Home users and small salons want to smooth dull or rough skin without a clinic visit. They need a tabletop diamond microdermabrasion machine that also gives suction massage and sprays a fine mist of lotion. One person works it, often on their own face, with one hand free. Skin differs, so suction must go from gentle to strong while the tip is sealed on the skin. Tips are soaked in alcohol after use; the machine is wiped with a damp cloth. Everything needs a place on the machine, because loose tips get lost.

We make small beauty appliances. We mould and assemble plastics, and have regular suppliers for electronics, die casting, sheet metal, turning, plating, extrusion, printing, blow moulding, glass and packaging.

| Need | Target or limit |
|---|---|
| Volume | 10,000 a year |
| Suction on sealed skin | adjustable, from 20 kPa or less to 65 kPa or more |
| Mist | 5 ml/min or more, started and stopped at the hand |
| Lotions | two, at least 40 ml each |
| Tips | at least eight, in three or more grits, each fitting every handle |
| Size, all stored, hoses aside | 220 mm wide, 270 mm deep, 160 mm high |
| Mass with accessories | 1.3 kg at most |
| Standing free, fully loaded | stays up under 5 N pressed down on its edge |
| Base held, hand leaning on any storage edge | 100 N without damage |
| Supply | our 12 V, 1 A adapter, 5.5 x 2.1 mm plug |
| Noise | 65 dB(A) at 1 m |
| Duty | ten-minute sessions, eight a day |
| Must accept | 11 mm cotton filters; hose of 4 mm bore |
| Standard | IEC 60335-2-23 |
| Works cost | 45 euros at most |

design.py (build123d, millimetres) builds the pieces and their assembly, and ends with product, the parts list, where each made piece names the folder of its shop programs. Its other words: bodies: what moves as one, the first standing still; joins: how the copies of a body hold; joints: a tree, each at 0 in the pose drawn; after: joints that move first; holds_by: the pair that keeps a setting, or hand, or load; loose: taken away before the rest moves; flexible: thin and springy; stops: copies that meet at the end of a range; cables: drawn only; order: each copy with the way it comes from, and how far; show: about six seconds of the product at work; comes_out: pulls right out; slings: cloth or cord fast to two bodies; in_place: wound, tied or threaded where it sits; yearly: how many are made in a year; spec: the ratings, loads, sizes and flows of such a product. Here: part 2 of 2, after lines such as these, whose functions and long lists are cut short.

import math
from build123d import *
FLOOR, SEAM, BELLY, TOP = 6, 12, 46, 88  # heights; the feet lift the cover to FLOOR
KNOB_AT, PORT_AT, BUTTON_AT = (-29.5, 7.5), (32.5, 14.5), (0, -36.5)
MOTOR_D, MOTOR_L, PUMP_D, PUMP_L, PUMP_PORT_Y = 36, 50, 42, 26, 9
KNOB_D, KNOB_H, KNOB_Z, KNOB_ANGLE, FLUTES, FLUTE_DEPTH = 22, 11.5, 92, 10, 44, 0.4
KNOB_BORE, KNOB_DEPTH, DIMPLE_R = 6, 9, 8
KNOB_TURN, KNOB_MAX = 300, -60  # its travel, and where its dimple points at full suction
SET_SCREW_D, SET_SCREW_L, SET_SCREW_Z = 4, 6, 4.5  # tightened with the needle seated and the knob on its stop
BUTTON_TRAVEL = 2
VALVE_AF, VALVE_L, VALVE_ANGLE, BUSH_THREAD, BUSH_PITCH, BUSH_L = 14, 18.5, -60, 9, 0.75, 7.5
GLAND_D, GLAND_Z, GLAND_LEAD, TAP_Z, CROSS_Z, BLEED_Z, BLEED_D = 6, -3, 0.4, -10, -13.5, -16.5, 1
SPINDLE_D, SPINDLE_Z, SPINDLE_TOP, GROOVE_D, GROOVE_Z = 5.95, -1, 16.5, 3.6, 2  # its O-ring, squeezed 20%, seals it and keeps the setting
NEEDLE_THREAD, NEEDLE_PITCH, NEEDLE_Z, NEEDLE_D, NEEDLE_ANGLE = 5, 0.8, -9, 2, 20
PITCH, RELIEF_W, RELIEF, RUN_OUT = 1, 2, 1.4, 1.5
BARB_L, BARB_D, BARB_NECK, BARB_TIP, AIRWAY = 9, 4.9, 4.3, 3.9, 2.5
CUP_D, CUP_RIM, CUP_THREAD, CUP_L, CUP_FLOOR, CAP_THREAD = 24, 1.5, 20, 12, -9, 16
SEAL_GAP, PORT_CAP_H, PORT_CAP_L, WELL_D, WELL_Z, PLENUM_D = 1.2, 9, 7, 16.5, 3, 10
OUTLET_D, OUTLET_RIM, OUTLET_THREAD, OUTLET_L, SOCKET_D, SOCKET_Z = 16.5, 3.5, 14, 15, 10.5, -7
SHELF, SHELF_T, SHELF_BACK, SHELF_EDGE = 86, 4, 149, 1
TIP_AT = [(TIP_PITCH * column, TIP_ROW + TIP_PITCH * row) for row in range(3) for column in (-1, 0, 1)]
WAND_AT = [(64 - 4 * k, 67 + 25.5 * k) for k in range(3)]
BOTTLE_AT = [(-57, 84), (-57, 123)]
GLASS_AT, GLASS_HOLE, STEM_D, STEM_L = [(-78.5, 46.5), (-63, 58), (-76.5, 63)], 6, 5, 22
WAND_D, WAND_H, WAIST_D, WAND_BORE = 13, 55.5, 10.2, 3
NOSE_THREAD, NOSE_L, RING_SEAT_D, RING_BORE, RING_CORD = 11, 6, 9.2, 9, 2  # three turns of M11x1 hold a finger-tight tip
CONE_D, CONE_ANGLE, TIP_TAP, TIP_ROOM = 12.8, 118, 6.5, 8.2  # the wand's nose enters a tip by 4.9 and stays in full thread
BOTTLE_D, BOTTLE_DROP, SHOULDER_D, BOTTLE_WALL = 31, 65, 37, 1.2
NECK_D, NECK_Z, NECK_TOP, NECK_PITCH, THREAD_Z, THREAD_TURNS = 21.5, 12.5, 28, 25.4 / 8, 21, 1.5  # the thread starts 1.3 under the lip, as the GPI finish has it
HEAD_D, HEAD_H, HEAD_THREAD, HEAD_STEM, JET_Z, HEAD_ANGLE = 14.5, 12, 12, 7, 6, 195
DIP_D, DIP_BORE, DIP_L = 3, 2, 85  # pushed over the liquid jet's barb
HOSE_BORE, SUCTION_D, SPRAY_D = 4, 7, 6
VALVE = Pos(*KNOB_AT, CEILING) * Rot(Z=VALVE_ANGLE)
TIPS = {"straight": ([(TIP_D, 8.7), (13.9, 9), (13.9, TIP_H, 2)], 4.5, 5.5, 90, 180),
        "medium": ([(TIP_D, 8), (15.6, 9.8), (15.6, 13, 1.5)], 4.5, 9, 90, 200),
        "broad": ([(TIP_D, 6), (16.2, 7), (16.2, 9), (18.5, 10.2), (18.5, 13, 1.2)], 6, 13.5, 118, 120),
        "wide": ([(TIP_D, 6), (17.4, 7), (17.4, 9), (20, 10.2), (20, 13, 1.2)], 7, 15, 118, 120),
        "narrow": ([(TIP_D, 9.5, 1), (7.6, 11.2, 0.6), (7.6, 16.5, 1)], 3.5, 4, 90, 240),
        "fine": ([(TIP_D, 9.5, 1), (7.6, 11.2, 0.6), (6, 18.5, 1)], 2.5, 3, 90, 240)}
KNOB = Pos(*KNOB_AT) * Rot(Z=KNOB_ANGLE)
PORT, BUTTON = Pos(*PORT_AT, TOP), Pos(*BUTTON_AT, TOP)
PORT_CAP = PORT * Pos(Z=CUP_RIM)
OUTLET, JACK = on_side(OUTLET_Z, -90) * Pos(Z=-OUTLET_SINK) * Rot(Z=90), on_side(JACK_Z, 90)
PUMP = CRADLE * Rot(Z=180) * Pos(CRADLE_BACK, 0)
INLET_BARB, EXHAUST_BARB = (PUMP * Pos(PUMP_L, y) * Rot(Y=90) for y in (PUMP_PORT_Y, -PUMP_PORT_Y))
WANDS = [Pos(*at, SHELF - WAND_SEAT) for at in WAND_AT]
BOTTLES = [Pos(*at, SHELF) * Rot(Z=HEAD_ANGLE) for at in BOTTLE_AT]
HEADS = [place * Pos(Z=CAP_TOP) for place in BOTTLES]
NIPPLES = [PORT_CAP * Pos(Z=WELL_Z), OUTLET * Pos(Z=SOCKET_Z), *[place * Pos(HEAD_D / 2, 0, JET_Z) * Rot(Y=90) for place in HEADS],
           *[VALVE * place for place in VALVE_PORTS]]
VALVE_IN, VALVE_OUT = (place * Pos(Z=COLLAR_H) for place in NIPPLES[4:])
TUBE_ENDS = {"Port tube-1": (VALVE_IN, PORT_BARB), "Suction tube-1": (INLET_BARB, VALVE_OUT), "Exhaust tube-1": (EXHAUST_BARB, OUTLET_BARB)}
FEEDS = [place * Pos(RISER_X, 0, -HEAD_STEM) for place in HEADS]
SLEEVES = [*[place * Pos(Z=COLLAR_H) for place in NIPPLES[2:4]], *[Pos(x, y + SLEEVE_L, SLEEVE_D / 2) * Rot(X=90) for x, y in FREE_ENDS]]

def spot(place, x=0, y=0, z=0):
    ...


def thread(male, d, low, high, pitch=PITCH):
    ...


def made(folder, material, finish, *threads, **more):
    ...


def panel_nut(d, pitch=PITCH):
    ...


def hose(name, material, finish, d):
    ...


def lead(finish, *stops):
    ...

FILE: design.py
def put(*copies, way=(0, 0, 1), travel=40, **more):
    return {"put": copies, "from": [round(v, 4) for v in way], "travel": travel, **more}


def out_of(place):
    return Plane(place).z_dir

def sprayer(k):
    return [{"group": f"sprayer {k}", "steps": [
        {"put": [f"Spray head-{k}"]}, put(f"Nipple-{k + 2}", way=out_of(NIPPLES[k + 1])), put(f"Liquid jet-{k}", way=DOWN), put(f"Bottle cap-{k}", way=DOWN),
        put(f"Head nut-{k}", way=DOWN), put(f"Gasket-{k}", way=DOWN), put(f"Dip tube-{k}", way=DOWN), put(f"Bottle-{k}", way=DOWN, travel=100, lead=NECK_PITCH, at=spot(BOTTLES[k - 1]))]},
        put(f"@sprayer {k}", travel=90)]


def spray_hose(colour, k):
    sleeves = [put(f"{colour} sleeve-{n + 1}", way=-out_of(place), along=f"{colour} hose-1") for n, place in enumerate(SLEEVES[k::2])]
    return [{"group": f"{colour} hose", "steps": [{"put": [f"{colour} hose-1"]}, *sleeves]}, put(f"@{colour} hose", way=out_of(SLEEVES[k]), travel=15)]


def copies(name, count):
    return [f"{name}-{k + 1}" for k in range(count)]


UP, DOWN, REAR = (0, 0, 1), (0, 0, -1), (0, 1, 0)
ALUMINIUM, PROFILE, BRASS, STAINLESS = "aluminium 6061-T6", "aluminium 6063-T6", "brass C360", "stainless steel 303"
SWITCH = "latching push switch 12 mm, 3 A"
# What lifts out of the holder: its copies, its place and how far until it is free. From there any tip screws on any wand,
# the white hose goes on any wand or glass, and the free end of either spray hose on the outlet
STORED = {
    "ringed wand": (["Ringed wand-1", "Wand ring-1"], WAND_AT[0], 50), "wand": (["Wand-1", "Wand ring-2"], WAND_AT[1], 50),
    "rear wand": (["Wand-2", "Wand ring-3"], WAND_AT[2], 50),
    **{f"sprayer {k}": ([*[f"{name}-{k}" for name in ("Bottle cap", "Gasket", "Spray head", "Head nut", "Liquid jet", "Dip tube")], f"Nipple-{k + 2}", f"{colour} sleeve-1"], BOTTLE_AT[k - 1], BOTTLE_DROP + 5)
       for k, colour in ((1, "Red"), (2, "Black"))},
    **{f"tip {k + 1}": ([tip, "Tip pad-1"] if tip == "Fine tip-1" else [tip], TIP_AT[k], 12) for k, tip in enumerate(
        [*copies("Straight tip", 3), "Narrow tip-1", "Fine tip-1", "Medium tip-1", "Wide tip-1", "Broad tip-1", "Medium tip-2"])},
    **{f"{kind} glass": ([f"{kind.title()} glass-1"], at, STEM_L + 1) for kind, at in zip(("straight", "flat", "bent"), GLASS_AT)}}
NOSE = thread(True, NOSE_THREAD, WAND_H - NOSE_L + RING_CORD, WAND_H)
MAX = KNOB_ANGLE - KNOB_MAX
MIN = MAX - KNOB_TURN

product = {
    "name": "Diamond microdermabrasion machine",
    "yearly": 10000,
    "pieces": {
        "Shell": made("shell", "ABS", "#f1f0f7 plastic"),
        "Cover": made("cover", "ABS", "#f1f0f7 plastic"),
        "Panel": made("panel", "acrylic", "#f6f5f8 plastic"),  # clear, and printed white from behind
        "Holder": made("holder", "ABS", "#f1f0f7 plastic"),
        "Knob": made("knob", PROFILE, "polished aluminium", {"male": False, "d": SET_SCREW_D, "pitch": 0.7, "from": [-KNOB_D / 2, 0, SET_SCREW_Z], "to": [-KNOB_BORE / 2, 0, SET_SCREW_Z]}),
        "Port cup": made("port_cup", BRASS, "chrome", thread(True, CUP_THREAD, -CUP_L, -RUN_OUT), thread(False, CAP_THREAD, CUP_FLOOR + 2, CUP_RIM)),
        "Port cap": made("port_cap", BRASS, "chrome", thread(True, CAP_THREAD, -PORT_CAP_L, -RELIEF_W)),
        "Outlet": made("outlet", BRASS, "chrome", thread(True, OUTLET_THREAD, -OUTLET_L, -RUN_OUT)),
        "Nipple": made("nipple", BRASS, "chrome"),
        "Spray head": made("spray_head", BRASS, "chrome", thread(True, HEAD_THREAD, -HEAD_STEM, -RUN_OUT)),
        "Liquid jet": made("liquid_jet", BRASS, "brass"),
        "Valve body": made("valve_body", BRASS, "brass", thread(True, BUSH_THREAD, RUN_OUT, BUSH_L, BUSH_PITCH), thread(False, NEEDLE_THREAD, TAP_Z, GLAND_Z, NEEDLE_PITCH)),
        "Needle": made("needle", STAINLESS, "stainless steel", thread(True, NEEDLE_THREAD, NEEDLE_Z, SPINDLE_Z - RELIEF_W, NEEDLE_PITCH)),
        "Wand": made("wand", ALUMINIUM, "polished aluminium", NOSE),
        "Ringed wand": made("ringed_wand", ALUMINIUM, "polished aluminium", NOSE),
        **{f"{kind.title()} tip": made(f"{kind}_tip", STAINLESS, "nickel", thread(False, NOSE_THREAD, 0.5, TIP_TAP)) for kind in TIPS},
        "Bottle": made("bottle", "HDPE", "#e4e4f0 plastic"),  # translucent
        "Gasket": made("gasket", "silicone", "white rubber"),
        "Dip tube": made("dip_tube", "LDPE", "white plastic", flexible=True),
        "Red sleeve": made("sleeve", "TPE", "#c4202a plastic"),
        "Black sleeve": made("sleeve", "TPE", "black plastic"),
        "Port pad": made("port_pad", "felt", "white felt"),  # both pads are of porous cotton, and are thrown away after use
        "Tip pad": made("tip_pad", "felt", "white felt"),
        "Cushion": made("cushion", "rubber EPDM", "black rubber"),
        "Strap": made("strap", "galvanised steel DX51D", "zinc steel"),
        "Pump": {"bought": "diaphragm vacuum pump 12 V 6 W, 75 kPa, 2.5 L/min", "material": "steel", "finish": "zinc steel", "grams": 260},
        "Bottle cap": {"bought": "24-410 closure, smooth, open top 12 mm", "material": "PP", "finish": "black plastic", "grams": 3},
        "Switch": {"bought": SWITCH, "finish": "black plastic", "grams": 4, "threads": [thread(True, 12, -11, 0)]},
        "Button": {"bought": SWITCH, "finish": "#b3151c plastic", "grams": 1},
        "Jack": {"bought": "JACK 5.5x2.1"},  # for a 12 V 1 A mains adapter
        "Valve nut": panel_nut(BUSH_THREAD, BUSH_PITCH), "Jack nut": panel_nut(8), "Switch nut": panel_nut(12),
        "Head nut": panel_nut(12), "Outlet nut": panel_nut(14), "Port nut": panel_nut(20),
        "Cover screw": {"bought": "TAPPING 2.9x9.5"}, "Strap screw": {"bought": "TAPPING 2.9x9.5"},
        "Holder screw": {"bought": "ISO7045 M4x10"}, "Holder insert": {"bought": "INSERT M4x6"},
        "Holder washer": {"bought": "large washer ISO 7093 M4", "material": "steel", "finish": "zinc steel"},

        "Set screw": {"bought": "ISO4026 M4x6"}, "Stop pin": {"bought": "ISO2338 2x8"}, "Foot": {"bought": "FOOT 14x6"},
        **{f"{name} ring": {"bought": f"ORING {size}", "material": "rubber NBR"} for name, size in (("Port", "19x1.5"), ("Wand", "9x2"), ("Valve", "3.5x1.5"))},
        "Cable tie": {"bought": "cable tie 2.5 x 100", "material": "PA6", "finish": "white plastic", "flexible": True},
        **{f"{kind.title()} glass": {"bought": f"glass ventouse, {kind}", "material": "glass", "finish": "clear", "grams": 4} for kind in ("straight", "flat", "bent")},
        **{f"{name} tube": hose("silicone hose 7 x 4", "silicone", "white rubber", SUCTION_D) for name in ("Port", "Suction", "Exhaust")},

        "White hose": hose("silicone hose 7 x 4", "silicone", "#e6e7f0 plastic", SUCTION_D),
        "Red hose": hose("silicone hose 6 x 4", "silicone", "#c4202a plastic", SPRAY_D),
        "Black hose": hose("silicone hose 6 x 4", "silicone", "black plastic", SPRAY_D),
    },
    "bodies": {"base": [], "knob": ["Needle-1", "Valve ring-1", "Knob-1", "Stop pin-1", "Set screw-1"], "button": ["Button-1"], "port cap": ["Port cap-1", "Nipple-1", "Port ring-1"],
               **{name: body for name, (body, _, _) in STORED.items()}, **{f"bottle {k}": [f"Bottle-{k}"] for k in (1, 2)}},
    "joins": [
        ["Panel-1", "Shell-1", "glue"], ["Stop pin-1", "Knob-1", "press"], ["Cushion-1", "Pump-1", "press"], ["Tip pad-1", "Fine tip-1", "press"],
        *[[foot, "Cover-1", "glue"] for foot in copies("Foot", 4)],
        *[[insert, "Shell-1", "press"] for insert in copies("Holder insert", 2)],
        *[[nipple, seat, "press"] for nipple, seat in zip(copies("Nipple", 6), ("Port cap-1", "Outlet-1", *copies("Spray head", 2), "Valve body-1", "Valve body-1"))],
        *[[f"Liquid jet-{k}", f"{name}-{k}", "press"] for k in (1, 2) for name in ("Spray head", "Dip tube")],
        *[[f"{colour} sleeve-{k}", f"{colour} hose-1", "press"] for colour in ("Red", "Black") for k in (1, 2)],
        *[[tube, end, "press"] for tube, ends in {"Port tube-1": ("Nipple-5", "Port cup-1"), "Suction tube-1": ("Pump-1", "Nipple-6"), "Exhaust tube-1": ("Pump-1", "Outlet-1"),
                                                  "White hose-1": ("Nipple-1", "Wand-2"), "Red hose-1": ("Nipple-3",), "Black hose-1": ("Nipple-4",)}.items() for end in ends],
        *[[f"Cable tie-{2 * k + end}", tube, "tie"] for k, tube in enumerate(TUBE_ENDS) for end in (1, 2)],
    ],
    # These are hoses, which bend, follow the hand and pull off their barbs; the far ends of the spray hoses only lie on the table
    "slings": [["White hose-1", "port cap", "rear wand"], ["Red hose-1", "base", "sprayer 1"], ["Black hose-1", "base", "sprayer 2"]],
    "joints": [
        {"name": "intensity", "type": "screw", "on": "base", "moves": "knob", "at": [*KNOB_AT, TOP], "axis": DOWN, "pitch": NEEDLE_PITCH, "range": [MIN, MAX],
         "holds_by": ["Valve ring-1", "Valve body-1"]},
        {"name": "power", "type": "slide", "on": "base", "moves": "button", "at": [*BUTTON_AT, TOP], "axis": DOWN, "range": [0, BUTTON_TRAVEL], "holds_by": ["Switch-1", "Button-1"]},  # a second push lets it spring back
        *[{"name": f"take {name}", "type": "slide", "on": "base", "moves": name, "at": [*at, SHELF], "axis": UP, "range": [0, lift], "loose": True} for name, (_, at, lift) in STORED.items()],
        {"name": "open port", "type": "screw", "on": "base", "moves": "port cap", "at": [*PORT_AT, TOP], "axis": UP, "pitch": PITCH, "range": [0, 360 * PORT_CAP_L / PITCH],
         "comes_out": True, "holds_by": ["Port ring-1", "Port cup-1"]},  # the white hose is pulled off first
        *[{"name": f"open bottle {k}", "type": "screw", "on": f"sprayer {k}", "moves": f"bottle {k}", "at": [*at, SHELF], "axis": DOWN, "pitch": NECK_PITCH, "range": [0, 720],
           "comes_out": True, "holds_by": [f"Gasket-{k}", f"Bottle-{k}"], "after": {f"take sprayer {k}": BOTTLE_DROP}} for k, at in enumerate(BOTTLE_AT, 1)],
    ],
    "stops": [{"joint": "power", "at": BUTTON_TRAVEL, "between": ["Button-1", "Switch-1"]}, *[{"joint": "intensity", "at": end, "between": ["Stop pin-1", "Shell-1"]} for end in (MIN, MAX)]],
    "cables": [  # jack to switch, switch to motor, motor to jack
        lead("red rubber", (spot(JACK, -2.5, 0, -13), list(-out_of(JACK))), ((-4, 46, 56), (0, -1, 3)), ((-4, 20, 78), (0, -1, 0)), ((-12, -24, 74), (0, -3, -1)), (spot(BUTTON, -3, 0, -23), (1, 0, 0))),
        lead("red rubber", (spot(BUTTON, 3, 0, -23), (1, 0, 0)), ((22, -35, 71), (1, 0, 0)), ((50, -29, 68), (1, 0, -1)), (spot(PUMP, -MOTOR_L - 3, PUMP_PORT_Y, 9.5), DOWN)),
        lead("black rubber", (spot(PUMP, -MOTOR_L - 3, -PUMP_PORT_Y, 9.5), UP), ((56, 8, 50), (0, 1, -1)), ((22, 38, 27), (-1, 1, 0)), (spot(JACK, 2.5, 0, -13), list(out_of(JACK)))),
    ],
    "order": [
        {"put": ["Shell-1"]}, put(*copies("Holder insert", 2), way=REAR, travel=20),
        put("Panel-1"), put("Port cup-1"), put("Port nut-1", way=DOWN), put("Switch-1", "Button-1"), put("Switch nut-1", way=DOWN),
        {"group": "outlet", "steps": [{"put": ["Outlet-1"]}, put("Nipple-2", way=out_of(OUTLET))]},
        put("@outlet", way=out_of(OUTLET)), put("Outlet nut-1", way=-out_of(OUTLET), travel=30),
        put("Jack-1", way=out_of(JACK)), put("Jack nut-1", way=-out_of(JACK), travel=20),
        {"group": "needle", "steps": [{"put": ["Needle-1"]}, put("Valve ring-1", way=DOWN)]},
        {"group": "valve", "steps": [{"put": ["Valve body-1"]}, put("Nipple-5", way=out_of(VALVE_IN)), put("Nipple-6", way=out_of(VALVE_OUT)), put("@needle")]},
        put("@valve", way=DOWN, travel=95), put("Valve nut-1"),
        {"group": "knob", "steps": [{"put": ["Knob-1"]}, put("Stop pin-1", way=DOWN)]}, put("@knob"), put("Set screw-1", way=-Plane(KNOB).x_dir, travel=15),
        {"group": "pump", "steps": [{"put": ["Pump-1"]}, put("Cushion-1", way=(1, 0, 0), travel=60)]},
        put("@pump", way=DOWN, travel=70), put("Strap-1", way=DOWN, travel=70), put(*copies("Strap screw", 2), way=DOWN, travel=70),
        *[put(tube, way=DOWN, travel=70) for tube in TUBE_ENDS], {"put": copies("Cable tie", 6), "in_place": "tied"},  # piped and wired in the open shell
        put("Cover-1", way=DOWN), put(*copies("Cover screw", 4), way=DOWN), put(*copies("Foot", 4), way=DOWN),
        put("Holder-1", way=REAR, travel=70), put(*copies("Holder washer", 2), way=REAR, travel=20), put(*copies("Holder screw", 2), way=REAR, travel=20),
        put("Port pad-1"),
        {"group": "port cap", "steps": [{"put": ["Port cap-1"]}, put("Nipple-1"), put("Port ring-1", way=DOWN)]}, put("@port cap"),
        *sprayer(1), *sprayer(2),
        put("Ringed wand-1", *copies("Wand", 2), travel=60), put(*copies("Wand ring", 3)),
        {"group": "fine tip", "steps": [{"put": ["Fine tip-1"]}, put("Tip pad-1", way=DOWN)]}, put("@fine tip"),
        put(*[body[0] for body, _, _ in STORED.values() if len(body) == 1], travel=25),
        put("White hose-1", travel=70), *spray_hose("Black", 1), *spray_hose("Red", 0),  # each end is pushed on its barb, and the slack coiled by hand
    ],
    "spec": {
        "volts": 12, "watts": 6, "grams": 1100,
        "loads": [{"on": "Holder-1", "newtons": 100, "way": DOWN, "at": [*at, SHELF]} for at in ((0, SHELF_BACK - 4), (58, 135))],
        # The first two are one flow, through the port's pad; the third is the bleed; the fourth feeds the fifth once a spray hose is on the outlet
        "flows": [{"of": "air", "bar": -0.75, "in": spot(WANDS[2], z=WAND_H - 1), "out": spot(PORT_CAP, z=1 - PORT_CAP_L), "bore": 2},
                  {"of": "air", "bar": -0.75, "in": spot(PORT, z=CUP_FLOOR - 2), "out": spot(INLET_BARB, z=-2), "bore": 2},
                  {"of": "air", "bar": -0.75, "in": spot(VALVE, z=0.3 - VALVE_L), "out": spot(INLET_BARB, z=-2), "open": {"intensity": MIN}, "shut": {"intensity": MAX}},
                  {"of": "air", "bar": 0.9, "in": spot(EXHAUST_BARB, z=-2), "out": spot(NIPPLES[1], z=BARB_L), "bore": 2},
                  {"of": "air", "bar": 0.15, "in": spot(SLEEVES[2], z=2), "out": spot(HEADS[0], 1 - HEAD_D / 2, 0, JET_Z), "bore": 0.6},
                  {"of": "water", "in": spot(FEEDS[0], z=-DIP_L), "out": spot(HEADS[0], 1 - HEAD_D / 2, 0, JET_Z), "bore": 0.5}],
    },
    "show": [
        {"move": {"intensity": MIN}, "seconds": 1}, {"move": {"power": BUTTON_TRAVEL}, "seconds": 0.5}, {"move": {"intensity": MAX}, "seconds": 1.5},
        {"move": {"take rear wand": 50, "take tip 3": 12, "take straight glass": 20}, "seconds": 1.5}, {"move": {"take rear wand": 0, "take tip 3": 0, "take straight glass": 0, "intensity": 0}, "seconds": 1.2}, {"move": {"power": 0}, "seconds": 0.5},
    ],
}
